A wholesaler that supplies schools and hobby shops needs a two-wheel-drive robot car chassis, sold as a kit. Pupils build it and add their own controller, motor driver and sensors. They must be able to finish it with a cross-head screwdriver and a soldering iron, and to change worn wheels by hand.

The wholesaler renegotiates its range every year and then revises the pattern of mounting holes to suit new boards. That change must not need a new tool. Lesson sheets already in print quote the wheel speed and torque below. Schools also hold spare wheels and speed discs, which must still fit.

The car runs on dry indoor floors. It is stored ready to run in a tray and driven on courses with 300 mm lanes, where it must turn on the spot.

The maker is a mid-sized firm in educational hardware. It has access to sheet cutting, machining, moulding, pressing, casting, printing, wire work, electronics assembly and the usual catalogue suppliers.

| Item | Target or limit |
|---|---|
| Volume | 30,000 a year |
| Size, ready to run | at most 240 × 175 × 75 mm |
| Mass with cells, no payload | at most 400 g |
| Payload | 0.5 kg, centred over the driven axle |
| Supply | 6 V from AA cells (up to 14.5 × 50.5 mm), 3 W running, hand switch |
| Each driven wheel at 6 V | 200 rpm unloaded, 0.078 N m stalled |
| With payload | at least 0.5 m/s on the level; climbs 5° |
| Turning on the spot | within a 300 mm circle |
| Mounting surface | within 3° of level |
| Clearance between driven wheels | at least 15 mm |
| Drive shaft ends, both sides of each drive | 5.4 mm round, two flats 3.6 mm apart; 26 mm speed disc on the inner end |
| Free M3 mounting holes | at least 25 |

**Design reasoning**

**What the floor asks of each wheel**

At the limits the car weighs 0.4 + 0.5 = 0.9 kg, or 8.8 N. With the payload over the axle I give each driven wheel half of that, 4.4 N. A 5° ramp takes 8.8 × sin 5° = 0.77 N. Rolling at an estimated 3 % adds 0.26 N, so the tyres must push 1.03 N together.

**Two driven wheels and a caster**

Two driven wheels on one axle leave the tail to be carried. A fixed skid is the simplest way. The tail carries a little over 1 N, so at a friction of 0.3 the skid adds about 0.3 N. The ramp then needs more than the 1.2 N that I want to ask of the motors continuously.

A swivel caster stands 110 mm behind the axle with 13.2 mm of trail. Its 25 mm roller reaches 110 + 13.2 + 12.5 = 135.7 mm from the axle, which gives a turning circle of 271 mm.

**Wheel size**

The lowest fixed part between the wheels hangs 12.8 mm below the axle, so 15 mm of clearance needs a radius of at least 27.8 mm. The tray allows 37.5 mm. I take 33 mm. At 200 rpm that is 0.69 m/s, and the 1.03 N costs 1.03 / 2 × 0.033 = 0.017 N m a wheel.

**Turning the motor out of the way**

A 130-size motor wound for 10,000 rpm loses an estimated 4 % to drag in the gears and turns at 9,600, so 200 rpm needs 48 to 1. One wound for 9,600 would leave the wheel at about 192 rpm. With the motors parallel to the axle, two drives take about 2 × (18.6 + 26.4) = 90 mm of a 99 mm plate. Nothing is left for switch, leads and speed discs. I turn the motors lengthwise and pay for it with a crown gear. The middle stays open for 55 mm between the inner brackets.

The train is 3 × 2 × 2 × 4 on two axes 11.25 mm apart, in module 0.5. At stall the last mesh carries 0.078 / 0.009 = 8.7 N. Rated running is 0.02 N m, a quarter of stall, against the 0.017 N m needed. The stall figure itself assumes about 2.5 mN m at the motor and a third lost in the gears, which is an estimate.

The motor pinion and third gear are PA6 and the others acetal. One mesh, crown to second gear, is therefore acetal on acetal and relies on grease; its wear is to be tested.

**An overhung wheel on a plastic case**

The tyre's middle lies 27.15 mm from the case's seam, and the bearings 8.9 mm to each side of it. The inner bearing therefore takes 4.4 × 18.25 / 17.8 = 4.5 N and the outer 8.9 N. Over 5.4 × 1.2 mm that is 1.4 MPa; how greased acetal in ABS wears at 200 rpm isn't shown and needs a running test.

Between the two plastic shaft ends only a 2 mm steel axle carries the bending: 4.5 × 14.15 = 64 N mm, or 81 MPa. I harden it to 36 HRC, because a knock can be ten times the static load.

The wheel's flats carry the torque. Four crush ribs, 0.1 mm tight, hold it on, at an estimated 70 N to push on or pull off.

**A plate that can change every year**

The plate is 2.5 mm acrylic, 204.5 mm long and 99 mm wide at the body. The bumper ends 10.7 mm ahead of the tyres. A moulded plate would need a new tool for each hole pattern. Aluminium could short the boards that pupils lay on it. Laser-cut acrylic needs only a new file.

With the payload misplaced halfway to the caster, the section at the holder's slots sees 4.9 / 2 × 44.5 = 109 N mm over 71.4 mm of width, about 1.5 MPa. Acrylic stays brittle in a fall; a drop test is due before release.

Brackets from the same sheet clamp each gearbox. Their T heads bear on the plate's upper face. The inner one stands in a slot. The outer one lies in an edge notch and overlaps the plate by only 1 mm.

**Cells above, leads below**

6 V means four AA cells in series. Under the plate, only about 31 mm is free between the motors and the roller's sweep, and the holder is 58.4 mm long. It goes on top, where it reaches about 62 mm above the floor. There it also loads the tail: 92 g × 65.5 mm balances a 0.5 kg payload centred 12 mm ahead of the axle. The other tail parts add to that, but a payload well forward will tip the nose, and a hard stop may. The motors' hardest stop is to be worked out, and a nose skid added if it tips the car.

Each spring works at 3.45 mm from 9 mm free, so at 1.6 N/mm it presses with 8.9 N.

The switch is rated 3 A. Wound for 9,600 rpm, both motors stalled would draw about 2.4 A; the faster winding makes it 2.4 × 10,000 / 9,600 = 2.5 A. The 1.5 mm leads run between the motors and rise through two holes above the caster to the holder. The gearmotors face opposite ways, so one motor is wired in reverse. The pupil's driver later goes between switch and motors.

The switch can't stop a short circuit ahead of it. A resettable fuse therefore bridges the split brass link between the second and third cell, where all the current passes and no pupil can leave it out. It holds 1.1 A, against about 0.64 A at rated torque, and trips from 2.2 A, slowly enough to pass a brief stall. With an estimated 0.15 ohm in each cell, 0.04 in each spring and 0.1 in the fuse, a short circuit draws 6 / (0.6 + 0.16 + 0.1) = 7 A. With both motors stalled the fuse takes 0.25 V, which costs 4 % of the torque. Cells and springs take more: with all 0.86 ohm ahead of the motors' 6 / 2.5 = 2.4 ohm, 74 % is left, about 0.057 N m a wheel.

**How the pieces are made at 30,000 a year**

- Gear cases, gears, output stubs, rims, roller, motor straps and cell holder are injection moulded. They need draft, even walls and undercuts that a slide or window can reach. The tyres are moulded in natural rubber.
- Caster base, fork and race cup are pressed from 0.8 mm steel. The two ball races are carbonitrided, since balls would dent soft sheet.
- Rivets, hollow cell contacts and the output axle are cold-formed from wire. Cell links and tags are stamped from brass strip.
- Motors, switch, fuse link, cells, springs, balls, gear pins, brass posts, screws and nuts are bought.

**Caster height**

Posts of 8 mm leave the roller 3.5 mm short of the tyres' level. Posts of 6 mm cannot hold both screws, which need 3.5 + 3.2 = 6.7 mm. Posts of 12 mm would nearly level the car but put the floor's side forces on a longer lever. I keep 8 mm and accept a tail-down stance.

**Building it, wheels up**

The factory closes the gearmotors, rivets the caster and fits the holder's contacts and fuse link. The pupil lays the plate on its back, sets each gearmotor on it, pushes the inner bracket up through its slot, lays the outer one in its notch and fits two M3 × 30 screws. The nut next to the plate rests on it with a flat and cannot turn; the other motor nuts and the holder's two are held by hand. Posts, caster, switch and holder follow, then soldering, wheels and cells. The caster's fork is swung aside to reach its screws. Wheels pull off, and two screws free a gearmotor once its leads are unsoldered.

**Check against the brief**

- Volume: not shown, with tools only for pieces that stay the same; laser hours for 30,000 plates are to be worked out.
- Hole pattern changed without a tool: met.
- Size: met, 214 × 159 × 66 mm with the roller trailing.
- Mass: met, 352 g estimated.
- Payload: not shown. Over the axle the wheels bend the plate crosswise, by at most 4.4 × 66.35 = 292 N mm; the stress at its windows and slots is to be worked out.
- Supply: met for the AA cells and the hand switch. At rated torque both motors draw about 2.5 × 0.02 / 0.078 = 0.64 A, and 0.64 A × 6 V = 3.8 W is over the limit. The 5° ramp, at 0.017 N m a wheel, still takes about 3.3 W. On the level each wheel needs only 0.26 / 2 × 0.033 = 0.004 N m, a quarter of that torque, and draws less; running power to be tested. The ramp stays a miss until a more efficient motor is chosen or the wholesaler rules that 3 W means level floors.
- Wheel speed: 10,000 × 0.96 / 48 = 200 rpm nominal, with no margin for scatter between motors. The 4 % for gear drag is an estimate; to be tested.
- Stall torque of 0.078 N m: to be tested with 6 V at the motors. On the cells, 0.057 N m is a miss: it needs a stronger motor, or the wholesaler's answer on which is meant.
- Speed with payload: met by calculation, 0.69 × (1 − 0.004 / 0.078) = about 0.65 m/s.
- 5° ramp: 1.03 N needed, 1.2 N at rated torque; to be tested with the stall torque.
- Turning circle: met, 271 mm.
- Level: met, 1.6° with the roller trailing and 2.1° with it leading.
- Clearance: met, about 19 mm under the brackets.
- Shaft ends: met, 5.4 × 3.6 mm on both sides. The disc dips 1.5 mm into a 20 mm window.
- Mounting holes: met, 29 free.
- Hand tools: met. Wheel pull-off force: to be tested.

The main weakness is electrical. The fuse guards the leads, but a short circuit inside the holder that bypasses the middle link lasts until a cell is taken out. The contacts need an insulating cover, which isn't in the model yet. A tripped fuse also stays hot and passes a trickle until the fault is cleared; its heat beside the polypropylene wall is to be tested. The gearboxes and caster have no seals, which limits the car to clean, dry floors.

design.py (build123d, millimetres) builds the pieces and their assembly, and ends with product, the parts list, where each made piece names the folder of its shop programs. Its other words: bodies: what moves as one, the first standing still; joins: how the copies of a body hold; joints: a tree, each at 0 in the pose drawn; couples: gears, screws, belts and cables; rolls: how it runs on the floor; springs: their two ends; cables: drawn only; order: each copy with the way it comes from, and how far; show: about six seconds of the product at work; along: threaded on before the wire is fixed; carries: the load of its use; yearly: how many are made in a year; spec: the ratings, loads, sizes and flows of such a product; drives: what moves each axis; tools: tool points with their payload. Part 1 of 2:

FILE: design.py
import functools
import math

from build123d import *


ON_FLOOR = (Align.CENTER, Align.CENTER, Align.MIN)
FROM_AXIS = (Align.CENTER, Align.MIN)
SIDES = {"far": 1, "near": -1}
DRAFT, PIN_DRAFT = 1, 0.6
M3_CLEAR = 3.2

# Plate: x runs from the axle toward the caster; each opening off the centre line has its mirror image
SHEET = 2.5
PLATE_W, TAIL_X, TAIL_SAG, TAIL_CORNER = 99, 126.5, 8.8, 13
BUMPER_X = -43.7
BUMPER = [(-78, 0), (-75, 30.5), (-66.5, 55.3), (-56, 68.8), (BUMPER_X, 74.3)]
SLOT_W = 3.4
CROSS_SLOT_X, CROSS_SLOT_L = -66, 65
WING_SLOT_AT, WING_SLOT_L, WING_SLOT_ANGLE = (-57.5, 50), 34, 60
SERVO_HOLE_X, SERVO_HOLE_D = -48.4, 18.7
WINDOW = (8.5, 4.4)
FRONT_WINDOWS_AT, FRONT_WINDOW_PITCH = (-43.4, 32.8), 8
REAR_WINDOWS_AT, REAR_WINDOW_PITCH = (81.2, 39.7), 7.6
DISC_WINDOW_Y, DISC_WINDOW_L, DISC_WINDOW_W, DISC_WINDOW_ARM = 21.8, 20, 15, 6.8
CENTRE_HOLE_PITCH = 14.3
LEAD_HOLE = (122, 6.6)
SPARE_HOLES = [(-74.8, 7), (-66, 47), (-62.8, 52.8), (-59.3, 59), (-59.2, 24), (-48.6, 53), (-35.1, 42.3), (-28.6, 40),
               (-21.7, 24), (68.8, 45), (114.5, 44.5), (120.3, 26.6), (109.5, 19.8)]
COVERED_HOLES = [(0, 32.7), (39.7, 45), (45, 45), (55, 45), LEAD_HOLE]  # under motors and caster
LARGE_HOLES, LARGE_HOLE_D = [(-16.6, 33.3), (31, 14), (60.6, 36.8)], 4.7
HOLDER_X, HOLDER_SLOT_Y, HOLDER_SLOT_L = 65.5, 18.5, 13.8
SWITCH_X, SWITCH_OPENING = 28.3, (13.6, 9)
SLOT_PLAY = 0.3

# Bracket: y runs from midway between its screws, away from the T head
STEM_W, STEM_TOP, STEM_CORNER = 11.5, 12.8, 2.5
HEAD_W, HEAD_H, HEAD_CORNER = 14.5, 6, 1.5  # behind the plate
BRACKET_SLOT_L = 4.4

# Gear case: z runs along the output shaft from the seam, x toward the motor
BOX_Y = 39.2
# 23 high at the seam and 22.7 at the faces, so that the lower nut just clears the plate
BOX_NOSE, BOX_REAR, BOX_H, BOX_T, BOX_CORNER, BOX_WALL = -11.2, 25.8, 23, 18.6, 4.5, 1.2
BOX_INSIDE = BOX_T / 2 - BOX_WALL
TAB_L, TAB_W, TAB_T, TAB_HOLE = 5, 5, 2.8, 2.6
MOUNT_X, MOUNT_PITCH, MOUNT_BOSS_D = 20.6, 17.5, 5.4
NECK_END, NECK_D, NECK_T = 36.8, 22.6, 17.2
LUG_X, LUG_L, LUG_W, LUG_H, HOOK_L, HOOK_T = 31.2, 2, 4.6, 2, 1.1, 0.9
CASE_SCREW_AT, CASE_SCREW_D, CASE_SCREW_HEAD, CASE_SCREW_L, CASE_SCREW_SINK = (23, 5.4), 2, 3.8, 13, 1.8
CORING_AT, CORING_D = (24, 9.3), 1.2
# two round pegs press into hexagonal holes and hold the nose shut
PEG_AT, PEG_D, PEG_L, PEG_PRESS, PEG_BOSS_D = (-8.3, 8.5), 1.8, 3, 0.05, 3.7
PIN_D, PIN_L, PIN_FOOT, PIN_BOSS_D, PIN_BOSS_H = 2, 18, -8.4, 4.2, 1.8
GEAR_PLAY, PIN_POINT, PIN_SEAT = 0.15, 0.2, 1.98

# Gear train, greased like the shaft's bearings, 3 x 2 x 2 x 4 = 48 to 1: (teeth, profile shift, lower z, upper z)
MODULE, PRESSURE_ANGLE, BACKLASH = 0.5, 20, 0.08
# Long teeth keep the contact ratio over 1.1 with every play taken up; wheels that pass each other stand 0.5 apart or more
ADDENDUM, SMALL_ADDENDUM, DEDENDUM = 1.15, 0.95, 1.4
MOTOR_PINION = (8, 0.35, 4.4, 9.4)
CROWN_TEETH, CROWN_DISC_R, CROWN_ROOT = 24, 6.5, -2.8
CROWN_ENDS = ((5.7, -1.65), (6.55, -1.55))  # radius and tip of a tooth's two ends: further in it is undercut, further out pointed
CROWN_PINION = (15, 0.15, -6.85, -3.8)
SECOND_WHEEL, SECOND_PINION = (30, -0.15, -7, -4.3), (15, 0.15, -2.5, 5.15)
THIRD_WHEEL, THIRD_PINION = (30, -0.15, 3.25, 5.05), (9, 0.35, 5.05, 8)
OUTPUT_WHEEL = (36, -0.35, 5.55, 7.8)
PIN_X = MODULE * (OUTPUT_WHEEL[0] + THIRD_PINION[0]) / 2
SECOND_RING, OUTPUT_RING = (2.4, 5.2, 1.4), (4.2, 6.6, 0.9)  # cored rings: inner and outer radius, depth
SECOND_WAIST = (SECOND_WHEEL[2] + SECOND_PINION[3]) / 2
END_PLAY, HUB_D, COLLAR_D, COLLAR_T = 0.1, 4, 7.5, 0.9
STUB_FOOT = BOX_INSIDE - END_PLAY - COLLAR_T
AXLE_D, AXLE_L, KNURL_L, PRESS_BORE = 2, 30, 6, 1.96

# Output shaft and wheel socket: the 5.4 mm double-flat shaft of TT gearmotors, in a socket of 5.3 x 3.5 over four crush ribs.
# The socket's walls clear the shaft and its flats carry the torque; only the ribs grip, and they yield before the hub does, so the wheel pulls off by hand
SOCKET_D, SOCKET_FLATS, SOCKET_L, SOCKET_CORNER = 5.3, 3.5, 7.3, 0.2
GRIP_W, GRIP_H, GRIP_L, GRIP_PRESS = 0.3, 0.1, 4.3, 0.1
SHAFT_D, SHAFT_FLATS = SOCKET_D + GRIP_PRESS, SOCKET_FLATS + GRIP_PRESS
SHAFT_TIP, SHAFT_FLAT_L, TIP_HOLE = 18.5, 8.2, (1.8, 2.5)

# Motor, size 130: z runs out along the shaft from the front face
MOTOR_D, MOTOR_T, MOTOR_L, CAN_L, CAN_WALL = 20.1, 15.1, 24.4, 20, 0.5
MOTOR_BOSS_D, MOTOR_BOSS_H, CAP_BOSS_D, CAP_BOSS_H, CAP_WALL = 6.1, 1.6, 6, 2, 1.2
MOTOR_SHAFT_D, MOTOR_SHAFT_OUT, MOTOR_SHAFT_BACK = 2, 9.5, -27.2
MOTOR_PLAY, CAP_NOTCH = 0.02, (3, 1.8)  # the case halves close on the can and its boss
INDENT_R, INDENT_DEPTH, INDENT_Z, INDENT_ANGLE = 1.3, 0.3, -2, 30
STACK_D, STACK_Z, STACK_L, POLES, POLE_W, AIR_GAP = 12.6, -8.8, 9, 3, 2, 0.3
MAGNET_L, MAGNET_ARC, BUSH_D = 13, 130, 4.6
COIL_T, COIL_RADII, COMMUTATOR_D, COMMUTATOR_L = 1.2, (2.1, 4.8), 3.6, 4.5
BRUSH_Z, BRUSH_W, BRUSH_T, TAG_X, TAG_L = -21.9, 2, 0.25, 5.3, 2.6
STRAP_T, STRAP_TIP, STRAP_LOOP_W, STRAP_W, STRAP_CORNER, STRAP_STRETCH = 0.8, 28, 10, 8.4, 2, 0.3

# Wheel: z runs outward from the rim's inner edge; the tyre's beads are stretched over the flanges and snap into their seats
TYRE_R, TYRE_W, TYRE_WALL, BEAD_STRETCH = 33, 26, 2.4, 0.55
BEAD_KNEE_R, BEAD_BLEND = 27.1, 1  # a bead runs into its side wall at the wall's full thickness
RIM_R, RIM_W, SEAT_R, FLANGE_T, BEAD_W = 26.3, 24.5, 24.9, 1.2, 2.7
WHEEL_HUB_D, WHEEL_HUB_OUT, HUB_CORE_D = 8, 3.7, 3.2
SPOKES, SPOKE_BACK, SPOKE_FACE, SPOKE_ROOT_R, SPOKE_END, SPOKE_BLEND = 5, 19.6, 24.1, 10.8, (23.5, 2.9), 4.5
SPOKE_WALL, SPOKE_EDGE, RIB_T, WINDOW_R = 1.3, 0.6, 1, 21.9
DISH_R, DISH_KNEE, DISH_Z, CAP_R, CAP_Z = 8.7, 20.5, 13, 4.7, 22.3
STUDS, STUD_R, STUD_D, STUD_Z, STUD_ANGLE = 4, 6.8, 1.4, 20.8, 25
TREAD_PITCHES, GROOVE_W, GROOVE_DEPTH, NOTCH_W, NOTCH_SLANT = 25, 0.9, 0.8, 1.9, 15
RING_GROOVES = (1.4, 4.4, 7.4)
TREAD_CROWN, TREAD_W, SHOULDER_R, TREAD_END_R = 70, 23.4, 3.2, 30
WHEEL_ANGLE = {"far": 25, "near": 86}

# Caster: z runs from the base's mounting face, x along the trail
CASTER_X, CASTER_HOLES, CASTER_BASE, CASTER_WAIST, BASE_CORNER, BASE_HOLE_D = 110, (23, 30), (31.5, 38), 2.3, 4, 3.4
STEEL, PRESS_R = 0.8, 1.8
BASE_RISE, RACE_R, RACE_ANGLE, BALL_D, BALLS = 2.6, 8.5, 35, 2.5, 20
RACE_HALF = 2 * PRESS_R * math.sin(math.radians(RACE_ANGLE))
RACE_DEPTH = 2 * PRESS_R * (1 - math.cos(math.radians(RACE_ANGLE)))
BALL_Z = BASE_RISE + STEEL - RACE_DEPTH + BALL_D / 2
CROWN_Z = BALL_Z + BALL_D / 2 - RACE_DEPTH + 0.03
FORK_R, FORK_W, FORK_BEND, FORK_BACK_H, FORK_FRONT, EAR_R = 12.4, 18, 1.7, 8.4, 13.5, 4.4
FORK_DRAW_H = 28
CUP_R, CUP_FLANGE_R, CUP_PLAY = 5.9, 8.7, 0.25
RIVET_D, RIVET_HEAD, RIVET_TAIL = 4.5, (8.6, 2, 0.3, 0.6), (7, 1.2)  # a head: diameter, height, crown, edge radius
TRAIL, ROLLER_Z, ROLLER_D, ROLLER_W, ROLLER_HUB_W = 13.2, 20.5, 25, 13, 15.8
ROLLER_CROWN, ROLLER_DISH_R, ROLLER_HUB_R = 0.8, 9.8, 3.8
ROLLER_WEB = 3.4
ROLLER_PIN_D, ROLLER_PIN_HEAD, ROLLER_PIN_TAIL = 4, (7.6, 1.7, 1.2, 0.3), (6, 1)
RIVET_PLAY, ROLLER_PLAY = 0.1, 0.2
SWIVEL_ANGLE = 136
STANDOFF_L, STANDOFF_AF, STANDOFF_SINK, CASTER_SCREW_L = 8, 4.7, 3.3, 4

# Holder for four IEC R6 (AA) cells, 49.2 to 50.5 long and 14.5 across at most: z runs from the face on the plate
CELLS, CELL_D, CELL_L, CELL_NUB, CELL_PITCH, BAY_W = 4, 14.3, 50.3, (5.1, 1.2), 15.7, 14.6
HOLDER_L, HOLDER_W, HOLDER_H, HOLDER_FLOOR, HOLDER_END = 58.4, 64.2, 16, 1.6, 2
HOLDER_DRAFT, HOLDER_CORNER, HOLDER_COVE, HOLDER_LIP, HOLDER_LEAD_IN = 0.6, 3, 1.8, 0.5, (0.8, 2)
HOLDER_SCREW_Y, HOLDER_HOLE_D, SINK_D = 22.5, 3.4, 6.3  # for DIN 965 M3, flush under the cells
HOLDER_SLOPE = math.tan(math.radians(HOLDER_DRAFT))
HOLDER_INSIDE = HOLDER_L / 2 - HOLDER_END
CELL_Z = HOLDER_FLOOR + CELL_D / 2
CELL_YS = [CELL_PITCH * (k - (CELLS - 1) / 2) for k in range(CELLS)]
# The scoop reaches almost to the floor, so that a fingertip gets under a cell; there the dividers stiffen the floor against the springs
SCOOP_L, SCOOP_Z, SCOOP_FLANK, SCOOP_CORNER = 22, 2.5, 10, 3
DIVIDER_Z, DIVIDER_END_Z = 8, 4.4
# Four lips, on side walls and divider fingers, snap over each cell and hold it with 3 to 7 N; each is moulded through a window in the floor
FINGER_L, FINGER_TOP, LIP_W, LIP_REACH, LIP_WINDOW = 11, 13.8, 4, 0.7, 2
LIP_FOOT, LIP_Z, LIP_LAND = 11, 12, 0.3
LIP_X = (SCOOP_L + FINGER_L) / 2
# Contacts are hollow rivets, rolled over to a stop. At a plus end the cell's nub rides up the domed head;
# at a minus end the head lies outside and the rim is rolled onto the spring's eye
CONTACT_D, CONTACT_WALL, CONTACT_FLOOR, CONTACT_GRIP = 2.5, 0.2, 0.3, 1.7
CONTACT_HEAD, CONTACT_RIM_D, CONTACT_WELL_D = (5, 0.75, 0.65, 0.1), 3.8, 5.4
# Links and tags lie sunk in the end walls, where the springs press them on their contacts.
# Each lead is soldered to its tag before that is riveted in, and leaves by a close hole in the wall
LINK_T, LINK_W, LINK_SINK, LINK_PLAY = 0.15, 8, 0.2, 0.1
LINKS = ((-1, -CELL_PITCH), (-1, CELL_PITCH), (1, 0))  # end wall, y; the last one carries the fuse
FUSE_CHIP, FUSE_GAP = (4.6, 3.3, 1), 2  # the chip stays clear of the springs' feet and the cells' shoulders
TAG_REACH, TAG_TAIL_W, TAG_EYE_D, TAG_ANGLE, HOLDER_LEAD_D = 6, 3, 0.8, 45, 1.6
LINK_FACE = HOLDER_INSIDE + LINK_SINK - LINK_T
# Conical spring of nickel-plated music wire, 1.6 N/mm and 0.04 ohm: 7 N on the shortest cell, 9 N on the longest
SPRING_WIRE, SPRING_FOOT_D, SPRING_TIP_D, SPRING_FREE, SPRING_COILS = 0.6, 8, 5.4, 9, 3.5
SPRING_L = 2 * LINK_FACE - CONTACT_HEAD[1] - CELL_L

# Rocker switch, KCD11: z runs from the panel face toward the tags
SWITCH_BODY, BEZEL, ROCKER, ROCKER_TILT = (12.4, 8.6, 10), (15, 10.5, 1.5), (10.4, 6.6), 12
SWITCH_TAG, SWITCH_TAG_PITCH, ROCKER_Z = (0.5, 3, 6), 4.7, 1
LEAD_D = 1.5

PLATE_TOP = -BOX_H / 2
PLATE_BACK = PLATE_TOP - SHEET
REST = (HOLDER_X + HOLDER_L / 2, HOLDER_H - PLATE_BACK)
LEAN = math.degrees(math.asin(TYRE_R / math.hypot(*REST)) - math.atan2(REST[1], REST[0]))


def polar(radius, degrees):
    return radius * math.cos(math.radians(degrees)), radius * math.sin(math.radians(degrees))


def both_sides(*points):
    return [(x, side * y) for x, y in points for side in (1, -1)]


def two_flats(diameter, across):
    """A circle with two flats, which lie along x."""
    with BuildSketch() as sketch:
        Circle(diameter / 2)
        Rectangle(diameter + 1, across, mode=Mode.INTERSECT)
    return sketch.sketch


def cored(diameter, narrow, wide):
    """A cored hole along z: it has that diameter at the height narrow, and opens toward the height wide."""
    depth = abs(wide - narrow)
    with BuildPart() as pin:
        with Locations(Location((0, 0, narrow), (0 if wide > narrow else 180, 0, 0))):
            Cone(diameter / 2, diameter / 2 + depth * math.tan(math.radians(PIN_DRAFT)), depth, align=ON_FLOOR)
    return pin.part


# ---------------------------------------------------------------- plate and brackets

def make_plate():
    half = PLATE_W / 2
    with BuildPart() as plate:
        with BuildSketch() as outline:
            with BuildLine():
                way = (0, 1)
                for start, end in zip(BUMPER, BUMPER[1:]):
                    way = TangentArc(start, end, tangent=way) % 1
                Polyline(BUMPER[-1], (BUMPER_X, half), (TAIL_X - TAIL_SAG, half))
                mirror(about=Plane.XZ)
                ThreePointArc((TAIL_X - TAIL_SAG, half), (TAIL_X, 0), (TAIL_X - TAIL_SAG, -half))
            make_face()
            fillet([v for v in outline.vertices() if v.X > 0 and abs(v.Y) > half - 1], TAIL_CORNER)
            fillet([v for v in outline.vertices() if abs(v.Y) > BUMPER[-1][1] - 1], 1)
        extrude(amount=SHEET)
        with BuildSketch():
            # bumper slots and the opening for a sensor servo
            with Locations((CROSS_SLOT_X, 0)):
                SlotOverall(CROSS_SLOT_L, SLOT_W, rotation=90)
            for side in SIDES.values():
                with Locations((WING_SLOT_AT[0], side * WING_SLOT_AT[1])):
                    SlotOverall(WING_SLOT_L, SLOT_W, rotation=side * WING_SLOT_ANGLE)
            with Locations((SERVO_HOLE_X, 0)):
                Circle(SERVO_HOLE_D / 2)
            # windows for cable ties, and for encoder discs
            with Locations(*both_sides(FRONT_WINDOWS_AT)), GridLocations(0, FRONT_WINDOW_PITCH, 1, 3):
                Rectangle(*WINDOW)
            with Locations(*both_sides(REAR_WINDOWS_AT)), GridLocations(REAR_WINDOW_PITCH, 0, 3, 1):
                Rectangle(*WINDOW, rotation=90)
            with Locations(*both_sides((0, DISC_WINDOW_Y))):
                Rectangle(DISC_WINDOW_L, DISC_WINDOW_ARM)
                Rectangle(DISC_WINDOW_ARM, DISC_WINDOW_W)
            # slots and edge notches for the brackets
            with Locations(*both_sides(*[(MOUNT_X, BOX_Y + way * (BOX_T + SHEET) / 2) for way in (1, -1)])):
                Rectangle(STEM_W + SLOT_PLAY, SHEET + SLOT_PLAY)
            # switch, holder and caster
            with Locations((SWITCH_X, 0)):
                Rectangle(*SWITCH_OPENING)
            with Locations(*both_sides((HOLDER_X, HOLDER_SLOT_Y))):
                SlotOverall(HOLDER_SLOT_L, SLOT_W, rotation=90)
            with Locations((CASTER_X, 0)), GridLocations(*CASTER_HOLES, 2, 2):
                Circle(M3_CLEAR / 2)
            # spare holes for the owner's boards and sensors
            with GridLocations(CENTRE_HOLE_PITCH, 0, 3, 1):
                Circle(M3_CLEAR / 2)
            with Locations(*both_sides(*SPARE_HOLES, *COVERED_HOLES)):
                Circle(M3_CLEAR / 2)
            with Locations(*both_sides(*LARGE_HOLES)):
                Circle(LARGE_HOLE_D / 2)
        extrude(amount=SHEET, mode=Mode.SUBTRACT)
    return plate.part


def make_bracket():
    with BuildPart() as bracket:
        with BuildSketch() as outline:
            with Locations((0, PLATE_BACK)):
                Rectangle(STEM_W, STEM_TOP - PLATE_BACK, align=FROM_AXIS)
            fillet(outline.vertices().group_by(Axis.Y)[-1], STEM_CORNER)
            with Locations((0, PLATE_BACK - HEAD_H / 2)):
                Rectangle(HEAD_W, HEAD_H)
            fillet(outline.vertices().group_by(Axis.Y)[0], HEAD_CORNER)
            with Locations((0, MOUNT_PITCH / 2)):
                Circle(M3_CLEAR / 2, mode=Mode.SUBTRACT)
            with Locations((0, -MOUNT_PITCH / 2)):
                SlotOverall(BRACKET_SLOT_L, M3_CLEAR, rotation=90, mode=Mode.SUBTRACT)
        extrude(amount=SHEET)
    return bracket.part


# ---------------------------------------------------------------- gear case

def case_plan(inset):
    with BuildSketch() as plan:
        with Locations(((BOX_NOSE + BOX_REAR) / 2, 0)):
            Rectangle(BOX_REAR - BOX_NOSE - 2 * inset, BOX_H - 2 * inset)
        fillet(plan.vertices().group_by(Axis.X)[0], BOX_CORNER - inset)
    return plan.sketch


def neck_prism(diameter, across, start, end):
    """Half of a flat-sided barrel along x; both ends lean toward each other, for draft."""
    lean = across / 2 * math.tan(math.radians(DRAFT))
    with BuildPart() as prism:
        with BuildSketch(Plane.YZ.offset(start - 1)):
            Circle(diameter / 2)
            Rectangle(diameter + 1, across / 2, align=FROM_AXIS, mode=Mode.INTERSECT)
        extrude(amount=end - start + 2)
        with BuildSketch(Plane.XZ):
            Polygon((start - 2 * lean, -across / 2), (end + lean, -across / 2), (end - 2 * lean, across), (start + lean, across), align=None)
        extrude(amount=diameter, both=True, mode=Mode.INTERSECT)
    return prism.part


@functools.cache
def case_half():
    """What both halves share: shell, neck, nose tab, strap hook and bosses."""
    plan, room_plan, mounting_hole = case_plan(0), case_plan(BOX_WALL), cored(M3_CLEAR, BOX_T / 2, 0)
    coring = cored(CORING_D, BOX_INSIDE - 0.5, 0)
    neck = neck_prism(NECK_D, NECK_T, BOX_REAR - BOX_WALL / 2, NECK_END)
    motor_room = neck_prism(MOTOR_D + MOTOR_PLAY, MOTOR_T + MOTOR_PLAY, BOX_REAR, NECK_END + 1)
    with BuildPart() as room:
        extrude(room_plan, BOX_INSIDE, taper=DRAFT)
        fillet(room.edges().group_by(Axis.Z)[-1], 0.4)
        for place, diameter in (((MOUNT_X, MOUNT_PITCH / 2), MOUNT_BOSS_D), (CASE_SCREW_AT, CASE_SCREW_HEAD + 0.8), (PEG_AT, PEG_BOSS_D)):
            with BuildSketch():
                with Locations(*both_sides(place)):
                    Circle(diameter / 2)
            extrude(amount=BOX_INSIDE, taper=-DRAFT, mode=Mode.SUBTRACT)
    with BuildPart() as half:
        extrude(plan, BOX_T / 2, taper=DRAFT)
        fillet([e for e in half.edges().group_by(Axis.Z)[-1] if e.center().X < BOX_REAR - 1], 0.5)
        add(neck)
        with BuildSketch() as tab:
            with Locations((BOX_NOSE - TAB_L, 0)):
                Rectangle(TAB_L + BOX_WALL / 2, TAB_W, align=(Align.MIN, Align.CENTER))
            fillet(tab.vertices().group_by(Axis.X)[0], 0.8)
        extrude(amount=TAB_T / 2, taper=DRAFT)
        add(room.part.solids().sort_by(SortBy.VOLUME)[-1], mode=Mode.SUBTRACT)
        add(motor_room, mode=Mode.SUBTRACT)
        # the strap's hook, moulded through a window under it
        with Locations((LUG_X, 0, 0)):
            Box(HOOK_L, LUG_W, NECK_T, align=(Align.MAX, Align.CENTER, Align.MIN), mode=Mode.SUBTRACT)
        with BuildSketch(Plane.XZ.shift_origin((LUG_X, 0, NECK_T / 2))):
            Polygon((0, 0), (LUG_L + 0.6, 0), (LUG_L - 0.6, LUG_H), (-HOOK_L, LUG_H), (-HOOK_L, LUG_H - HOOK_T), (0, LUG_H - HOOK_T), align=None)
        extrude(amount=LUG_W / 2, both=True)
        # seat of the motor's boss, shaft bearing, mounting holes and the tab's hole
        with BuildSketch(Plane.YZ.offset(BOX_REAR)):
            Circle((MOTOR_BOSS_D + MOTOR_PLAY) / 2)
        extrude(amount=2 * BOX_WALL, both=True, mode=Mode.SUBTRACT)
        with Locations((0, 0, BOX_T / 2)):
            Cone(COLLAR_D / 2, COLLAR_D / 2 - 0.2, 0.2, align=ON_FLOOR)
        Hole((SHAFT_D + GEAR_PLAY) / 2)
        with Locations((0, 0, BOX_INSIDE)):
            Cone((SHAFT_D + GEAR_PLAY) / 2 + 0.2, (SHAFT_D + GEAR_PLAY) / 2, 0.2, align=ON_FLOOR, mode=Mode.SUBTRACT)
        with Locations(*both_sides((MOUNT_X, MOUNT_PITCH / 2))):
            add(mounting_hole, mode=Mode.SUBTRACT)
        with Locations(*both_sides(CORING_AT)):
            add(coring, mode=Mode.SUBTRACT)
        with Locations((BOX_NOSE - TAB_L / 2, 0)):
            Hole(TAB_HOLE / 2)
    return half.part


def make_case_base():
    half, pilot = case_half(), cored(0.73 * CASE_SCREW_D, BOX_INSIDE - 1, 0)
    peg_core, peg_mouth = cored(CORING_D, BOX_INSIDE - 0.5, PEG_L), lead_in(PEG_D - 0.1, 0, 0.3)
    with BuildPart() as base:
        add(half)
        with Locations((PIN_X, 0, END_PLAY / 2 - CROWN_PINION[2])):
            Cone(PIN_BOSS_D / 2, PIN_BOSS_D / 2 + 0.1, BOX_INSIDE + CROWN_PINION[2], align=ON_FLOOR)
        with Locations((PIN_X, 0)):
            Cylinder(PIN_SEAT / 2, -PIN_FOOT, align=ON_FLOOR, mode=Mode.SUBTRACT)
        with Locations(*both_sides(CASE_SCREW_AT)):
            add(pilot, mode=Mode.SUBTRACT)
        with BuildSketch():
            with Locations(*both_sides(PEG_AT)):
                RegularPolygon((PEG_D - PEG_PRESS) / 2, 6, major_radius=False)
        extrude(amount=PEG_L + 0.3, mode=Mode.SUBTRACT)
        with Locations(*both_sides(PEG_AT)):
            add(peg_core, mode=Mode.SUBTRACT)
            add(peg_mouth, mode=Mode.SUBTRACT)
    return base.part


def make_case_cover():
    half, seat = case_half(), BOX_T / 2 - CASE_SCREW_SINK
    screw_hole = [cored(CASE_SCREW_D + 0.1, seat, 0), cored(CASE_SCREW_HEAD + 0.15, seat, BOX_T / 2)]
    with BuildPart() as cover:
        add(half)
        with Locations((PIN_X, 0, BOX_T / 2)):
            Cone(PIN_BOSS_D / 2, PIN_BOSS_D / 2 - 0.1, PIN_BOSS_H, align=ON_FLOOR)
        fillet(cover.edges().group_by(Axis.Z)[-1].filter_by(GeomType.CIRCLE), 0.4)
        with Locations((PIN_X, 0)):
            Cylinder(PIN_SEAT / 2, PIN_FOOT + PIN_L + 0.2, align=ON_FLOOR, mode=Mode.SUBTRACT)
        with Locations((PIN_X, 0, BOX_INSIDE)):
            Cone(PIN_SEAT / 2 + 0.3, PIN_SEAT / 2, 0.3, align=ON_FLOOR, mode=Mode.SUBTRACT)
        with Locations(*both_sides(CASE_SCREW_AT)):
            add(screw_hole, mode=Mode.SUBTRACT)
        with Locations(*[(x, y, -PEG_L) for x, y in both_sides(PEG_AT)]):
            Cylinder(PEG_D / 2, PEG_L, align=ON_FLOOR)
        chamfer(cover.edges().group_by(Axis.Z)[0], 0.3)
    return cover.part


def strap_bend():
    """The strap seen from its edge, as two faces: all that it wraps, and the same with the strap on."""
    back = BOX_REAR + MOTOR_L
    faces = []
    for t in (0, STRAP_T):
        side = [(STRAP_TIP, NECK_T / 2 + 0.1 + t), (NECK_END, NECK_T / 2 + t), (back + t, MOTOR_T / 2 + t)]
        with BuildSketch(Plane.XZ) as face:
            Polygon(*[(x, -z) for x, z in side], *side[::-1], align=None)
            fillet(face.vertices().group_by(Axis.X)[-1], STRAP_CORNER + t)
        faces.append(face.sketch)
    return faces


def make_motor_strap():
    inner, outer = strap_bend()
    back = BOX_REAR + MOTOR_L
    with BuildPart() as strap:
        extrude(outer, STRAP_LOOP_W, both=True)
        extrude(inner, STRAP_LOOP_W, both=True, mode=Mode.SUBTRACT)
        with BuildSketch() as side:
            edge = [(STRAP_TIP, STRAP_LOOP_W / 2 + 0.1), (NECK_END + 2, STRAP_LOOP_W / 2), (NECK_END + 3, STRAP_W / 2 + 0.15), (back + 2, STRAP_W / 2)]
            Polygon(*[(x, -y) for x, y in edge], *edge[::-1], align=None)
            with Locations((LUG_X + STRAP_STRETCH, 0)):
                Rectangle(LUG_L + 2, LUG_W + 0.4, align=(Align.MIN, Align.CENTER), mode=Mode.SUBTRACT)
        extrude(amount=BOX_T, both=True, mode=Mode.INTERSECT)
        with BuildSketch(Plane.YZ.offset(back)):
            Circle(CAP_BOSS_D / 2 + 0.1)
        extrude(amount=2 * STRAP_T, both=True, mode=Mode.SUBTRACT)
    return strap.part


# ---------------------------------------------------------------- gears

def half_tooth(teeth, shift, radius):
    """Half of the angle that an involute tooth fills at that radius, in degrees."""
    alpha = math.radians(PRESSURE_ANGLE)
    here = math.acos(min(MODULE * teeth / 2 * math.cos(alpha) / radius, 1))
    thickness = MODULE * (math.pi / 2 + 2 * shift * math.tan(alpha)) - BACKLASH / 2
    return math.degrees(thickness / (MODULE * teeth) + math.tan(alpha) - alpha - math.tan(here) + here)


def tip_radius(gear):
    return MODULE * (gear[0] / 2 + gear[1] + (ADDENDUM if gear[0] > 12 else SMALL_ADDENDUM))


def toothed(gear):
    """A spur gear's section at its lower z, with a tooth on +x."""
    teeth, shift, low, _ = gear
    root, tip, pitch = MODULE * (teeth / 2 + shift - DEDENDUM), tip_radius(gear), 360 / teeth
    blend = root + 0.25 * MODULE
    foot = max(blend, MODULE * teeth / 2 * math.cos(math.radians(PRESSURE_ANGLE)))
    radii, low_half, land = (foot, 0.55 * foot + 0.45 * tip, tip), half_tooth(teeth, shift, foot), half_tooth(teeth, shift, tip)
    with BuildSketch(Plane.XY.offset(low)) as section:
        with BuildLine():
            for middle in (k * pitch for k in range(teeth)):
                for way in (1, -1):
                    flank = [polar(r, middle + way * half_tooth(teeth, shift, r)) for r in radii]
                    ThreePointArc(*flank)
                    if foot > blend:
                        Line(polar(blend, middle + way * low_half), flank[0])
                CenterArc((0, 0), tip, middle - land, 2 * land)
                ThreePointArc(polar(blend, middle + low_half), polar(root, middle + pitch / 2), polar(blend, middle + pitch - low_half))
        make_face()
    return section.sketch


def face_width(gear):
    return gear[3] - gear[2]


def crown_section(radius, tip):
    """A crown tooth cut at that radius: the rack tooth that the motor's pinion rolls on there."""
    teeth, shift = MOTOR_PINION[:2]
    rolling = radius * teeth / CROWN_TEETH
    slope = math.tan(math.acos(MODULE * teeth / 2 * math.cos(math.radians(PRESSURE_ANGLE)) / rolling))
    half = rolling * math.radians(180 / teeth - half_tooth(teeth, shift, rolling)) - BACKLASH / 2
    edge = [(half - (z + rolling) * slope, z) for z in (CROWN_ROOT, tip)]
    with BuildSketch(Plane.YZ.offset(radius)) as section:
        Polygon(*edge, *[(-y, z) for y, z in edge[::-1]], align=None)
    return section.sketch


def lead_in(diameter, z, size=0.25):
    """The chamfer at the mouth of a bore that runs up from z."""
    with BuildPart() as cone:
        with Locations((0, 0, z)):
            Cone(diameter / 2 + size, diameter / 2, size, align=ON_FLOOR)
    return cone.part


def cored_ring(inner, outer, depth, z, way):
    """A ring groove in the face at z; way is 1 if it runs up from there."""
    with BuildPart() as ring:
        with BuildSketch(Plane.XZ.shift_origin((0, 0, z))) as section:
            Polygon((inner, 0), (outer, 0), (outer - 0.2, way * depth), (inner + 0.2, way * depth), align=None)
            fillet([v for v in section.vertices() if abs(v.Y) > depth / 2], 0.4)
        revolve(axis=Axis.Z)
    return ring.part


def make_motor_pinion():
    section, mouth = toothed(MOTOR_PINION), lead_in(PRESS_BORE, MOTOR_PINION[2], 0.15)
    with BuildPart() as pinion:
        extrude(section, face_width(MOTOR_PINION))
        Hole(PRESS_BORE / 2, 2 * MOTOR_SHAFT_OUT)
        add(mouth, mode=Mode.SUBTRACT)
    return pinion.part


def make_crown_gear():
    section, ends = toothed(CROWN_PINION), [crown_section(*end) for end in CROWN_ENDS]
    mouth = lead_in(PIN_D + GEAR_PLAY, CROWN_PINION[2])
    with BuildPart() as tooth:
        loft(ends, ruled=True)
        Cylinder(CROWN_DISC_R, BOX_T, mode=Mode.INTERSECT)
    with BuildPart() as gear:
        extrude(section, face_width(CROWN_PINION))
        with Locations((0, 0, CROWN_PINION[3])):
            Cylinder(CROWN_DISC_R, CROWN_ROOT - CROWN_PINION[3], align=ON_FLOOR)
        with PolarLocations(0, CROWN_TEETH):
            add(tooth.part)
        with Locations((0, 0, CROWN_ROOT)):
            Cone(HUB_D / 2 + 0.1, HUB_D / 2, THIRD_WHEEL[2] - END_PLAY / 2 - CROWN_ROOT, align=ON_FLOOR)
        Hole((PIN_D + GEAR_PLAY) / 2)
        add(mouth, mode=Mode.SUBTRACT)
    return gear.part


def make_second_gear():
    wheel, pinion = toothed(SECOND_WHEEL), toothed(SECOND_PINION)
    mouth, hub = lead_in(AXLE_D + GEAR_PLAY, SECOND_WHEEL[2]), tip_radius(SECOND_PINION)
    ring = cored_ring(*SECOND_RING, SECOND_WHEEL[2], 1)
    bore = [cored(AXLE_D + GEAR_PLAY, SECOND_WAIST, end) for end in (SECOND_WHEEL[2], SECOND_PINION[3])]
    with BuildPart() as gear:
        extrude(wheel, face_width(SECOND_WHEEL))
        with Locations((0, 0, SECOND_WHEEL[3])):
            Cone(hub + 0.04, hub + 0.02, SECOND_PINION[2] - SECOND_WHEEL[3], align=ON_FLOOR)
        extrude(pinion, face_width(SECOND_PINION))
        add(ring, mode=Mode.SUBTRACT)
        add(bore, mode=Mode.SUBTRACT)
        add(mouth, mode=Mode.SUBTRACT)
    return gear.part


def make_third_gear():
    wheel, pinion = toothed(THIRD_WHEEL), toothed(THIRD_PINION)
    mouth = lead_in(PIN_D + GEAR_PLAY, THIRD_WHEEL[2])
    with BuildPart() as gear:
        extrude(wheel, face_width(THIRD_WHEEL))
        extrude(pinion, face_width(THIRD_PINION))
        Hole((PIN_D + GEAR_PLAY) / 2)
        add(mouth, mode=Mode.SUBTRACT)
    return gear.part


def shaft_end(start):
    """One end of the output shaft: thrust collar from start, journal, and two flats."""
    collar = BOX_INSIDE - END_PLAY
    with BuildPart() as end:
        with Locations((0, 0, start)):
            Cylinder(COLLAR_D / 2, collar - start, align=ON_FLOOR)
            Cylinder(SHAFT_D / 2, SHAFT_TIP - start, align=ON_FLOOR)
        with Locations(*[(0, side * (SHAFT_FLATS + SHAFT_D) / 2, SHAFT_TIP - SHAFT_FLAT_L) for side in (1, -1)]):
            Box(SHAFT_D, SHAFT_D, SHAFT_FLAT_L, align=ON_FLOOR, mode=Mode.SUBTRACT)
        chamfer(end.edges().group_by(Axis.Z)[-1], 0.3)
        with Locations((0, 0, SHAFT_TIP)):
            Hole(TIP_HOLE[0] / 2, TIP_HOLE[1])
    return end.part


def make_output_gear():
    land = SECOND_PINION[3] + END_PLAY
    wheel, end, mouth = toothed(OUTPUT_WHEEL), shaft_end(OUTPUT_WHEEL[3]), lead_in(PRESS_BORE, land)
    ring = cored_ring(*OUTPUT_RING, OUTPUT_WHEEL[3], -1)
    with BuildPart() as gear:
        extrude(wheel, face_width(OUTPUT_WHEEL))
        add(end)
        # thrust land for the second gear
        with Locations((0, 0, land)):
            Cylinder(HUB_D / 2, OUTPUT_WHEEL[2] - land, align=ON_FLOOR)
        Hole(PRESS_BORE / 2, AXLE_L / 2)
        add([ring, mouth], mode=Mode.SUBTRACT)
    return gear.part


def make_output_stub():
    end, mouth = shaft_end(STUB_FOOT), lead_in(PRESS_BORE, STUB_FOOT)
    with BuildPart() as stub:
        add(end)
        Hole(PRESS_BORE / 2, AXLE_L / 2)
        add(mouth, mode=Mode.SUBTRACT)
    return stub.part


def make_output_axle():
    """Knurled over KNURL_L at both ends, and hardened: it carries the wheel's overhang from bearing to bearing."""
    with BuildPart() as axle:
        Cylinder(AXLE_D / 2, AXLE_L)
        chamfer(axle.edges().filter_by(GeomType.CIRCLE), PIN_POINT)
    return axle.part


def make_gear_pin():
    with BuildPart() as pin:
        Cylinder(PIN_D / 2, PIN_L, align=ON_FLOOR)
        chamfer(pin.edges().filter_by(GeomType.CIRCLE), PIN_POINT)
    return pin.part


# ---------------------------------------------------------------- motor

def make_motor_can():
    outside, inside = two_flats(MOTOR_D, MOTOR_T), two_flats(MOTOR_D - 2 * CAN_WALL, MOTOR_T - 2 * CAN_WALL)
    with BuildPart() as can:
        extrude(outside, -CAN_L)
        fillet(can.edges().group_by(Axis.Z)[-1], 0.3)
        extrude(inside.moved(Location((0, 0, -CAN_WALL))), -CAN_L, mode=Mode.SUBTRACT)
        Cylinder(MOTOR_BOSS_D / 2, MOTOR_BOSS_H, align=ON_FLOOR)
        Hole(BUSH_D / 2)
        # notches that key the cap
        with Locations((0, 0, -CAN_L)):
            Box(MOTOR_D + 1, *CAP_NOTCH, align=ON_FLOOR, mode=Mode.SUBTRACT)
        # indents that stop the magnets
        indents = [polar(MOTOR_D / 2 + INDENT_R - INDENT_DEPTH, angle) for angle in (INDENT_ANGLE, 180 - INDENT_ANGLE)]
        with Locations((0, 0, INDENT_Z)), Locations(*both_sides(*indents)):
            Sphere(INDENT_R, mode=Mode.SUBTRACT)
    return can.part


def make_motor_bush():
    with BuildPart() as bush:
        with Locations((0, 0, -CAN_WALL)):
            Cylinder(BUSH_D / 2, MOTOR_BOSS_H + CAN_WALL, align=ON_FLOOR)
        Hole(MOTOR_SHAFT_D / 2 + 0.02)
    return bush.part


def make_motor_magnet():
    inside = two_flats(MOTOR_D - 2 * CAN_WALL, MOTOR_T - 2 * CAN_WALL)
    with BuildPart() as magnet:
        with BuildSketch(Plane.XY.offset(STACK_Z)):
            add(inside)
            Circle(STACK_D / 2 + AIR_GAP, mode=Mode.SUBTRACT)
            Polygon((0, 0), polar(2 * MOTOR_D, -MAGNET_ARC / 2), polar(2 * MOTOR_D, MAGNET_ARC / 2), align=None, mode=Mode.INTERSECT)
        extrude(amount=MAGNET_L / 2, both=True)
    return magnet.part


def brush_section():
    """A leaf that lies on the commutator and leaves the cap as a solder tag."""
    x, wall = COMMUTATOR_D / 2, MOTOR_T / 2
    path = [(x, -1.5), (x, 2), (TAG_X, 4.5), (TAG_X, wall + TAG_L)]
    with BuildSketch() as section:
        Polygon(*[(px + BRUSH_T, py - 0.1 * (0 < k < 3)) for k, (px, py) in enumerate(path)], *path[::-1], align=None)
    return section.sketch


def make_motor_brush():
    section = brush_section()
    with BuildPart() as brush:
        extrude(section, BRUSH_W / 2, both=True)
        with BuildSketch(Plane.YZ):
            with Locations((MOTOR_T / 2 + TAG_L - 1, 0)):
                Circle(0.5)
        extrude(amount=MOTOR_D, mode=Mode.SUBTRACT)
    return brush.part


def make_motor_cap():
    outside = two_flats(MOTOR_D, MOTOR_T)
    spigot = two_flats(MOTOR_D - 2 * CAN_WALL, MOTOR_T - 2 * CAN_WALL)
    room = two_flats(MOTOR_D - 6, MOTOR_T - 2 * CAP_WALL - 1)
    brush = make_motor_brush()
    with BuildPart() as cap:
        extrude(outside.moved(Location((0, 0, -MOTOR_L))), MOTOR_L - CAN_L + CAP_NOTCH[1])
        with Locations(*[(0, side * (MOTOR_D + CAP_NOTCH[0]) / 2, -CAN_L) for side in (1, -1)]):
            Box(MOTOR_D + 1, MOTOR_D, CAN_L, align=ON_FLOOR, mode=Mode.SUBTRACT)
        chamfer(cap.edges().group_by(Axis.Z)[0], 0.8)
        extrude(spigot.moved(Location((0, 0, -CAN_L))), CAP_NOTCH[1])
        extrude(room.moved(Location((0, 0, CAP_WALL - MOTOR_L))), MOTOR_L, mode=Mode.SUBTRACT)
        with Locations((0, 0, -MOTOR_L - CAP_BOSS_H)):
            Cylinder(CAP_BOSS_D / 2, CAP_BOSS_H, align=ON_FLOOR)
        Hole(MOTOR_SHAFT_D / 2 + 0.03, 2 * MOTOR_L)
        # recesses for the tool that crimps the can
        with Locations(*[(side * MOTOR_D / 2, 0, -MOTOR_L) for side in (1, -1)]):
            Box(2.4, CAP_NOTCH[0], MOTOR_L - CAN_L - 0.5, align=ON_FLOOR, mode=Mode.SUBTRACT)
        with Locations(*BRUSHES):
            add(brush, mode=Mode.SUBTRACT)
    return cap.part


def make_motor_rotor():
    """Shaft, three-pole lamination stack and the thrust collar behind the bush."""
    with BuildPart() as rotor:
        with BuildSketch(Plane.XY.offset(STACK_Z)):
            Circle(STACK_D / 2)
            Circle(STACK_D / 2 - 0.9, mode=Mode.SUBTRACT)
            with PolarLocations(STACK_D / 2, POLES, start_angle=180 / POLES):
                Rectangle(4, 2.2, mode=Mode.SUBTRACT)
            with PolarLocations(STACK_D / 4 - 0.2, POLES):
                Rectangle(STACK_D / 2 - 0.4, POLE_W)
            Circle(2)
        extrude(amount=STACK_L / 2, both=True)
        with Locations((0, 0, MOTOR_SHAFT_BACK)):
            Cylinder(MOTOR_SHAFT_D / 2, MOTOR_SHAFT_OUT - MOTOR_SHAFT_BACK, align=ON_FLOOR)
        chamfer(rotor.edges().group_by(Axis.Z)[-1] + rotor.edges().group_by(Axis.Z)[0], 0.2)
        with Locations((0, 0, -CAN_WALL - END_PLAY - 0.5)):
            Cylinder(1.7, 1)
    return rotor.part


def make_motor_coil():
    with BuildPart() as coil:
        with BuildSketch(Plane.YZ.offset(COIL_RADII[0])):
            with Locations((0, STACK_Z)):
                RectangleRounded(POLE_W + 2 * COIL_T, STACK_L + 4 * COIL_T, 2)
                Rectangle(POLE_W, STACK_L, mode=Mode.SUBTRACT)
        extrude(amount=COIL_RADII[1] - COIL_RADII[0])
    return coil.part


def make_motor_commutator():
    low = CAP_WALL - MOTOR_L + END_PLAY
    with BuildPart() as commutator:
        with Locations((0, 0, low)):
            Cylinder(COMMUTATOR_D / 2, COMMUTATOR_L, align=ON_FLOOR)
            with PolarLocations(COMMUTATOR_D / 2, POLES):
                Box(0.6, 0.25, COMMUTATOR_L, align=ON_FLOOR, mode=Mode.SUBTRACT)
        with Locations((0, 0, low + COMMUTATOR_L)):
            Cylinder(2.8, 2, align=ON_FLOOR)
        with Locations((0, 0, low + COMMUTATOR_L + 1.7)), PolarLocations(3.2, POLES, start_angle=180 / POLES):
            Box(1.6, 0.9, 0.3)
        Hole(MOTOR_SHAFT_D / 2, 2 * MOTOR_L)
    return commutator.part


# ---------------------------------------------------------------- wheel

def star(inset):
    """The five spokes in plan, one of them on +x."""
    reach, half = SPOKE_END
    corners = []
    for k in range(SPOKES):
        turn = 360 * k / SPOKES
        corners += [Vector(reach, way * half).rotate(Axis.Z, turn) for way in (-1, 1)] + [Vector(polar(SPOKE_ROOT_R, turn + 180 / SPOKES))]
    with BuildSketch(Plane.XY.offset(SPOKE_BACK)) as plan:
        Polygon(*corners, align=None)
        fillet([v for v in plan.vertices() if math.hypot(v.X, v.Y) < SPOKE_ROOT_R + 1], SPOKE_BLEND)
        if inset:
            offset(amount=-inset)
    return plan.sketch


def make_rim():
    spokes_plan, hollow_plan, over_ribs = star(0), star(SPOKE_WALL), two_flats(SOCKET_D, SOCKET_FLATS)
    socket = fillet(two_flats(SOCKET_D + 2 * GRIP_H, SOCKET_FLATS + 2 * GRIP_H).vertices(), SOCKET_CORNER)
    bead, dish_back = FLANGE_T + BEAD_W, DISH_Z - SPOKE_WALL
    seat = [(RIM_R - 0.3, 0), (RIM_R, 0.3), (RIM_R, FLANGE_T - 0.1), (SEAT_R, FLANGE_T), (SEAT_R, bead), (SEAT_R + 0.9, bead + 0.1),
            (SEAT_R + 0.9, bead + 1), (SEAT_R - 0.1, bead + 1.2)]
    with BuildPart() as hollow:
        extrude(hollow_plan, SPOKE_FACE - SPOKE_BACK - SPOKE_WALL - 0.4, taper=2 * DRAFT)
        with BuildSketch(Plane.XZ):
            Polygon((DISH_R + 1, SPOKE_BACK), (WINDOW_R - 1.2, SPOKE_BACK), (WINDOW_R - 1.5, RIM_W), (DISH_R + 1.5, RIM_W), align=None)
        revolve(axis=Axis.Z, mode=Mode.INTERSECT)
    with BuildPart() as spokes:
        extrude(spokes_plan, RIM_W - SPOKE_BACK, taper=2 * DRAFT)
        with BuildSketch(Plane.XZ):
            Polygon((0, SPOKE_BACK), (SEAT_R - 1, SPOKE_BACK), (WINDOW_R - 0.6, SPOKE_FACE - 0.4), (DISH_R + 1, SPOKE_FACE), (0, SPOKE_FACE), align=None)
        revolve(axis=Axis.Z, mode=Mode.INTERSECT)
        fillet([e for e in spokes.edges() if e.center().Z > SPOKE_FACE - 0.39 and math.hypot(*tuple(e.center())[:2]) > DISH_R + 1.1], SPOKE_EDGE)
        add(hollow.part, mode=Mode.SUBTRACT)
    with BuildPart() as rib:
        with BuildSketch(Plane.XZ):
            Polygon((3, dish_back + 0.5), (DISH_R - 1, dish_back + 0.5), (DISH_R + 4, SPOKE_BACK - 1), (SEAT_R - 1, SPOKE_BACK - 4), (SEAT_R - 1, SPOKE_BACK + 0.5),
                    (WINDOW_R - 1, SPOKE_FACE - 1), (3, SPOKE_FACE - 1), align=None)
        extrude(amount=RIB_T, both=True)
        with BuildSketch(Plane.YZ):
            Polygon((-RIB_T / 2, dish_back), (RIB_T / 2, dish_back), (RIB_T / 2 + 0.15, RIM_W), (-RIB_T / 2 - 0.15, RIM_W), align=None)
        extrude(amount=RIM_R, mode=Mode.INTERSECT)
    with BuildPart() as rim:
        # barrel, with a seat for each bead of the tyre
        with BuildSketch(Plane.XZ):
            Polygon((SEAT_R - 0.8, 0), *seat, *[(r, RIM_W - z) for r, z in seat[::-1]], (SEAT_R - 0.2, RIM_W), (WINDOW_R + 1.2, RIM_W - 0.9),
                    (WINDOW_R + 0.9, SPOKE_BACK + 1.6), (WINDOW_R + 0.05, SPOKE_BACK + 1.2), (WINDOW_R, SPOKE_BACK),
                    (SEAT_R - 1.5, SPOKE_BACK), (SEAT_R - 1.2, 0.4), align=None)
        revolve(axis=Axis.Z)
        add(spokes.part)
        # hub, and the back of the dish
        with BuildSketch(Plane.XZ):
            Polygon((0, -WHEEL_HUB_OUT), (WHEEL_HUB_D / 2, -WHEEL_HUB_OUT), (WHEEL_HUB_D / 2 + 0.3, dish_back - 0.4),
                    (CAP_R + 1.2 + SPOKE_WALL, dish_back), (DISH_R + SPOKE_WALL - 0.6, SPOKE_BACK), (0, SPOKE_BACK), align=None)
        revolve(axis=Axis.Z)
        with PolarLocations(0, SPOKES):
            add(rib.part)
        # dish, centre cap and dummy wheel studs
        with BuildSketch(Plane.XZ) as dish:
            Polygon((0, RIM_W), (0, CAP_Z), (CAP_R - 0.2, CAP_Z), (CAP_R, DISH_Z), (CAP_R + 1.3, DISH_Z), (DISH_R - 0.5, DISH_KNEE), (DISH_R, RIM_W), align=None)
            fillet([v for v in dish.vertices() if v.X > 0 and v.Y < RIM_W], 0.5)
        revolve(axis=Axis.Z, mode=Mode.SUBTRACT)
        with Locations((0, 0, DISH_Z + 0.6)), PolarLocations(STUD_R, STUDS, start_angle=STUD_ANGLE):
            Cone(STUD_D / 2, STUD_D / 2 - 0.15, STUD_Z - DISH_Z - 0.6, align=ON_FLOOR)
        # socket, its grip ribs, and the core above it
        extrude(socket.moved(Location((0, 0, -WHEEL_HUB_OUT))), SOCKET_L, mode=Mode.SUBTRACT)
        chamfer(rim.faces().sort_by(Axis.Z)[0].inner_wires()[0].edges(), 0.4)
        with BuildSketch(Plane.XY.offset(SOCKET_L - WHEEL_HUB_OUT)):
            Rectangle(SOCKET_D + 1, GRIP_W)
            Rectangle(GRIP_W, SOCKET_FLATS + 1)
            add(over_ribs, mode=Mode.SUBTRACT)
        extrude(amount=-GRIP_L)
        with Locations((0, 0, SOCKET_L - WHEEL_HUB_OUT)):
            Cone(HUB_CORE_D / 2 + 0.1, HUB_CORE_D / 2 - 0.1, CAP_Z - 1.6 - SOCKET_L + WHEEL_HUB_OUT, align=ON_FLOOR, mode=Mode.SUBTRACT)
    return rim.part


def tyre_section(depth, side=0):
    """The tyre's crown, shoulders and side walls, depth under the tread and side inside the walls; x is the radius, y runs from the middle plane."""
    with BuildSketch() as section:
        with Locations((TYRE_R - TREAD_CROWN, 0)):
            Circle(TREAD_CROWN - depth)
        with Locations((SEAT_R - BEAD_STRETCH, 0)):
            Rectangle(TYRE_R, TYRE_W - 2 * side, align=(Align.MIN, Align.CENTER), mode=Mode.INTERSECT)
        fillet([v for v in section.vertices() if v.X > RIM_R], SHOULDER_R - side)
    return section.sketch

def make_tyre():
    outside, carcass, notch_floor = (tyre_section(depth) for depth in (0, GROOVE_DEPTH, GROOVE_DEPTH - 0.15))
    bead, flange = RIM_W / 2 - FLANGE_T, RIM_R + 0.05
    between_beads = bead - BEAD_W + 0.05
    # the hollow narrows from the crown to the beads
    with BuildSketch() as air:
        with Locations((TYRE_R - TREAD_CROWN, 0)):
            Circle(TREAD_CROWN - TYRE_WALL)
        edge = [(RIM_R / 2, between_beads), (BEAD_KNEE_R, between_beads), (TYRE_R, between_beads + TYRE_R - BEAD_KNEE_R)]
        Polygon(*[(r, -z) for r, z in edge], *edge[::-1], align=None, mode=Mode.INTERSECT)
        fillet([v for v in air.vertices() if v.X > RIM_R], BEAD_BLEND)
    # the tread stands on the carcass, and its shoulder blocks end in a step above the plain side wall
    with BuildSketch() as tread:
        add(outside)
        Rectangle(3 * TYRE_R, TREAD_W, mode=Mode.INTERSECT)
        with Locations(*both_sides(*[(TYRE_R, z) for z in RING_GROOVES])):
            Rectangle(6, GROOVE_W, mode=Mode.SUBTRACT)
    # one pitch of the tread: a slanted notch across each of the six rows of blocks
    notches = []
    for row, (low, high) in enumerate(zip(RING_GROOVES, (*RING_GROOVES[1:], TYRE_W / 2 + 1))):
        for way in (1, -1):
            middle = way * (low + high) / 2
            with BuildPart() as notch:
                with BuildSketch(Plane.XZ):
                    with Locations((TREAD_END_R, middle)):
                        Rectangle(TYRE_R - TREAD_END_R + 1, high - low, align=(Align.MIN, Align.CENTER))
                    add(notch_floor, mode=Mode.SUBTRACT)
                extrude(amount=NOTCH_W / 2, both=True)
            slanted = notch.part.rotate(Axis((0, 0, middle), (1, 0, 0)), way * NOTCH_SLANT)
            notches.append(slanted.rotate(Axis.Z, (row / 3 + way / 4) * 360 / TREAD_PITCHES))
    with BuildPart() as tyre:
        with BuildSketch(Plane.XZ):
            add(carcass)
            add(tread.sketch)
            add(air.sketch, mode=Mode.SUBTRACT)
            # the side walls' fall to the rim's flanges
            for way in (1, -1):
                edge = [(0, bead), (SEAT_R, bead), (flange, bead + 0.1), (flange, RIM_W / 2 - 0.1), (flange + 1.5, TYRE_W / 2), (0, TYRE_W)]
                Polygon(*[(r, way * z) for r, z in edge[::way]], align=None, mode=Mode.SUBTRACT)
        revolve(axis=Axis.Z)
        with PolarLocations(0, TREAD_PITCHES):
            add(notches, mode=Mode.SUBTRACT)
    return tyre.part


# ---------------------------------------------------------------- caster

def pressed_line(start, turns, end_r, lift):
    """One face of a pressed sheet in section, from the axis outward, lift above its middle. turns: (straight before, degrees, radius)."""
    with BuildLine() as line:
        here, heading = Vector(0, start + lift), 0
        for straight, degrees, radius in turns:
            if straight:
                here = PolarLine(here, straight, heading) @ 1
            here = JernArc(here, polar(1, heading), radius - math.copysign(1, degrees) * lift, degrees) @ 1
            heading += degrees
        Line(here, (end_r, here.Y))
    return line.line


def pressed_solid(start, turns, end_r, lift, to_z):
    """All that lies between that face and the height to_z."""
    line = pressed_line(start, turns, end_r, lift)
    end = line.vertices().sort_by(Axis.X)[-1]
    with BuildPart() as solid:
        with BuildSketch(Plane.XZ):
            with BuildLine():
                add(line)
                Polyline((end.X, end.Y), (end.X, to_z), (0, to_z), (0, start + lift))
            make_face()
        revolve(axis=Axis.Z)
    return solid.part


def race(way):
    return [(RACE_R - RACE_HALF, way * RACE_ANGLE, PRESS_R), (0, -2 * way * RACE_ANGLE, PRESS_R), (0, way * RACE_ANGLE, PRESS_R)]


BASE_SLOPE = (BASE_RISE - 2 * PRESS_R * (1 - math.sqrt(0.5))) * math.sqrt(2)
BASE_FORM = (BASE_RISE + STEEL / 2, race(-1) + [(0, -45, PRESS_R), (BASE_SLOPE, 45, PRESS_R)])
FORK_FORM = (CROWN_Z + STEEL / 2, race(1))
CUP_RISE, CUP_BEND = CROWN_Z + RACE_DEPTH + CUP_PLAY - BASE_RISE, 1.5 * STEEL
CUP_FORM = (BASE_RISE + 1.5 * STEEL, [(CUP_R - STEEL / 2 - CUP_BEND, 90, CUP_BEND), (CUP_RISE - 2 * CUP_BEND, -90, CUP_BEND)])


def base_plan():
    """The base's outline: round corners, and a waist in each short side."""
    (width, length), flare = CASTER_BASE, 0.9 * CASTER_WAIST
    with BuildSketch() as plan:
        with BuildLine():
            for way in (1, -1):
                Line((way * width / 2, -length / 2 - flare), (way * width / 2, length / 2 + flare))
                ThreePointArc((-width / 2, way * (length / 2 + flare)), (0, way * (length / 2 - CASTER_WAIST)), (width / 2, way * (length / 2 + flare)))
        make_face()
        fillet(plan.vertices(), BASE_CORNER)
    return plan.sketch


def make_caster_base():
    plan = base_plan()
    upper, lower = (pressed_solid(*BASE_FORM, CASTER_BASE[1], lift, -1) for lift in (STEEL / 2, -STEEL / 2))
    with BuildPart() as base:
        extrude(plan, BASE_RISE + 2 * STEEL, both=True)
        add(upper, mode=Mode.INTERSECT)
        add(lower, mode=Mode.SUBTRACT)
        Hole((RIVET_D + RIVET_PLAY) / 2)
        with GridLocations(*CASTER_HOLES, 2, 2):
            Hole(BASE_HOLE_D / 2)
    return base.part


def fork_form(inset, top=FORK_DRAW_H):
    """The drawn horseshoe, solid: its outside, or with inset = STEEL the room in it."""
    floor = pressed_solid(*FORK_FORM, 3 * FORK_R, inset - STEEL / 2, 0)
    with BuildPart() as form:
        with BuildSketch(Plane.XY.offset(CROWN_Z + inset)) as plan:
            Circle(FORK_R - inset)
            Rectangle(2 * FORK_R, FORK_W - 2 * inset, align=(Align.MIN, Align.CENTER))
            fillet([v for v in plan.vertices() if 0 < v.X < FORK_R], 1.5 + inset)
        extrude(amount=top - CROWN_Z - inset)
        fillet([e for e in form.edges().group_by(Axis.Z)[0] if e.center().X < 2 * FORK_R - 1], FORK_BEND - inset)
        add(floor, mode=Mode.SUBTRACT)
    return form.part


def make_caster_fork():
    outside, inside = fork_form(0), fork_form(STEEL)
    with BuildPart() as fork:
        add(outside)
        add(inside, mode=Mode.SUBTRACT)
        with BuildSketch(Plane.XZ) as side:
            with BuildLine():
                ear = CenterArc((TRAIL, ROLLER_Z), EAR_R, -12, 147)
                foot = ear @ 1 + Vector(-1, -1) * ((ear @ 1).Y - FORK_BACK_H)
                Polyline(ear @ 1, foot, (-FORK_R - 1, FORK_BACK_H), (-FORK_R - 1, CROWN_Z - 1), (FORK_FRONT, CROWN_Z - 1),
                         (FORK_FRONT, CROWN_Z + FORK_BEND), ear @ 0)
            make_face()
            fillet(side.vertices().sort_by_distance(foot)[0], 8)
            with Locations((TRAIL, ROLLER_Z)):
                Circle((ROLLER_PIN_D + RIVET_PLAY) / 2, mode=Mode.SUBTRACT)
        extrude(amount=2 * FORK_R, both=True, mode=Mode.INTERSECT)
        Hole(CUP_R + CUP_PLAY)
    return fork.part


def make_race_cup():
    upper, lower = (pressed_solid(*CUP_FORM, CUP_FLANGE_R, lift, 0) for lift in (STEEL / 2, -STEEL / 2))
    with BuildPart() as cup:
        add(upper)
        add(lower, mode=Mode.SUBTRACT)
        Hole((RIVET_D + RIVET_PLAY) / 2)
    return cup.part


def head_line(diameter, height, crown, edge):
    """A rivet's crowned head in section, from the foot of its rim to the axis."""
    with BuildLine() as line:
        Line((diameter / 2, 0), (diameter / 2, height - crown))
        TangentArc((0, height), (diameter / 2, height - crown), tangent=(1, 0))
        fillet(line.vertices().sort_by_distance((diameter / 2, height - crown))[0], edge)
    return line.line


def rivet_blank(diameter, length, head):
    crown = head_line(*head)
    with BuildPart() as blank:
        with BuildSketch(Plane.XZ):
            with BuildLine():
                add(crown)
                Polyline((0, head[1]), (0, -length), (diameter / 2, -length), (diameter / 2, 0), (head[0] / 2, 0))
            make_face()
        revolve(axis=Axis.Z)
    return blank.part


def rivet(diameter, grip, head, tail):
    """A rivet as set: the head above z = 0, the upset tail below the grip."""
    blank = rivet_blank(diameter, grip, head)
    with BuildPart() as part:
        add(blank)
        with Locations((0, 0, -grip - tail[1])):
            Cylinder(tail[0] / 2, tail[1], align=ON_FLOOR)
        fillet(part.edges().group_by(Axis.Z)[0], tail[1] / 2)
    return part.part


SWIVEL_RIVET = (RIVET_D, 2 * STEEL, RIVET_HEAD, RIVET_TAIL)
ROLLER_PIN = (ROLLER_PIN_D, FORK_W, ROLLER_PIN_HEAD, ROLLER_PIN_TAIL)


def make_swivel_rivet():
    return rivet(*SWIVEL_RIVET)


def make_roller_pin():
    return rivet(*ROLLER_PIN)
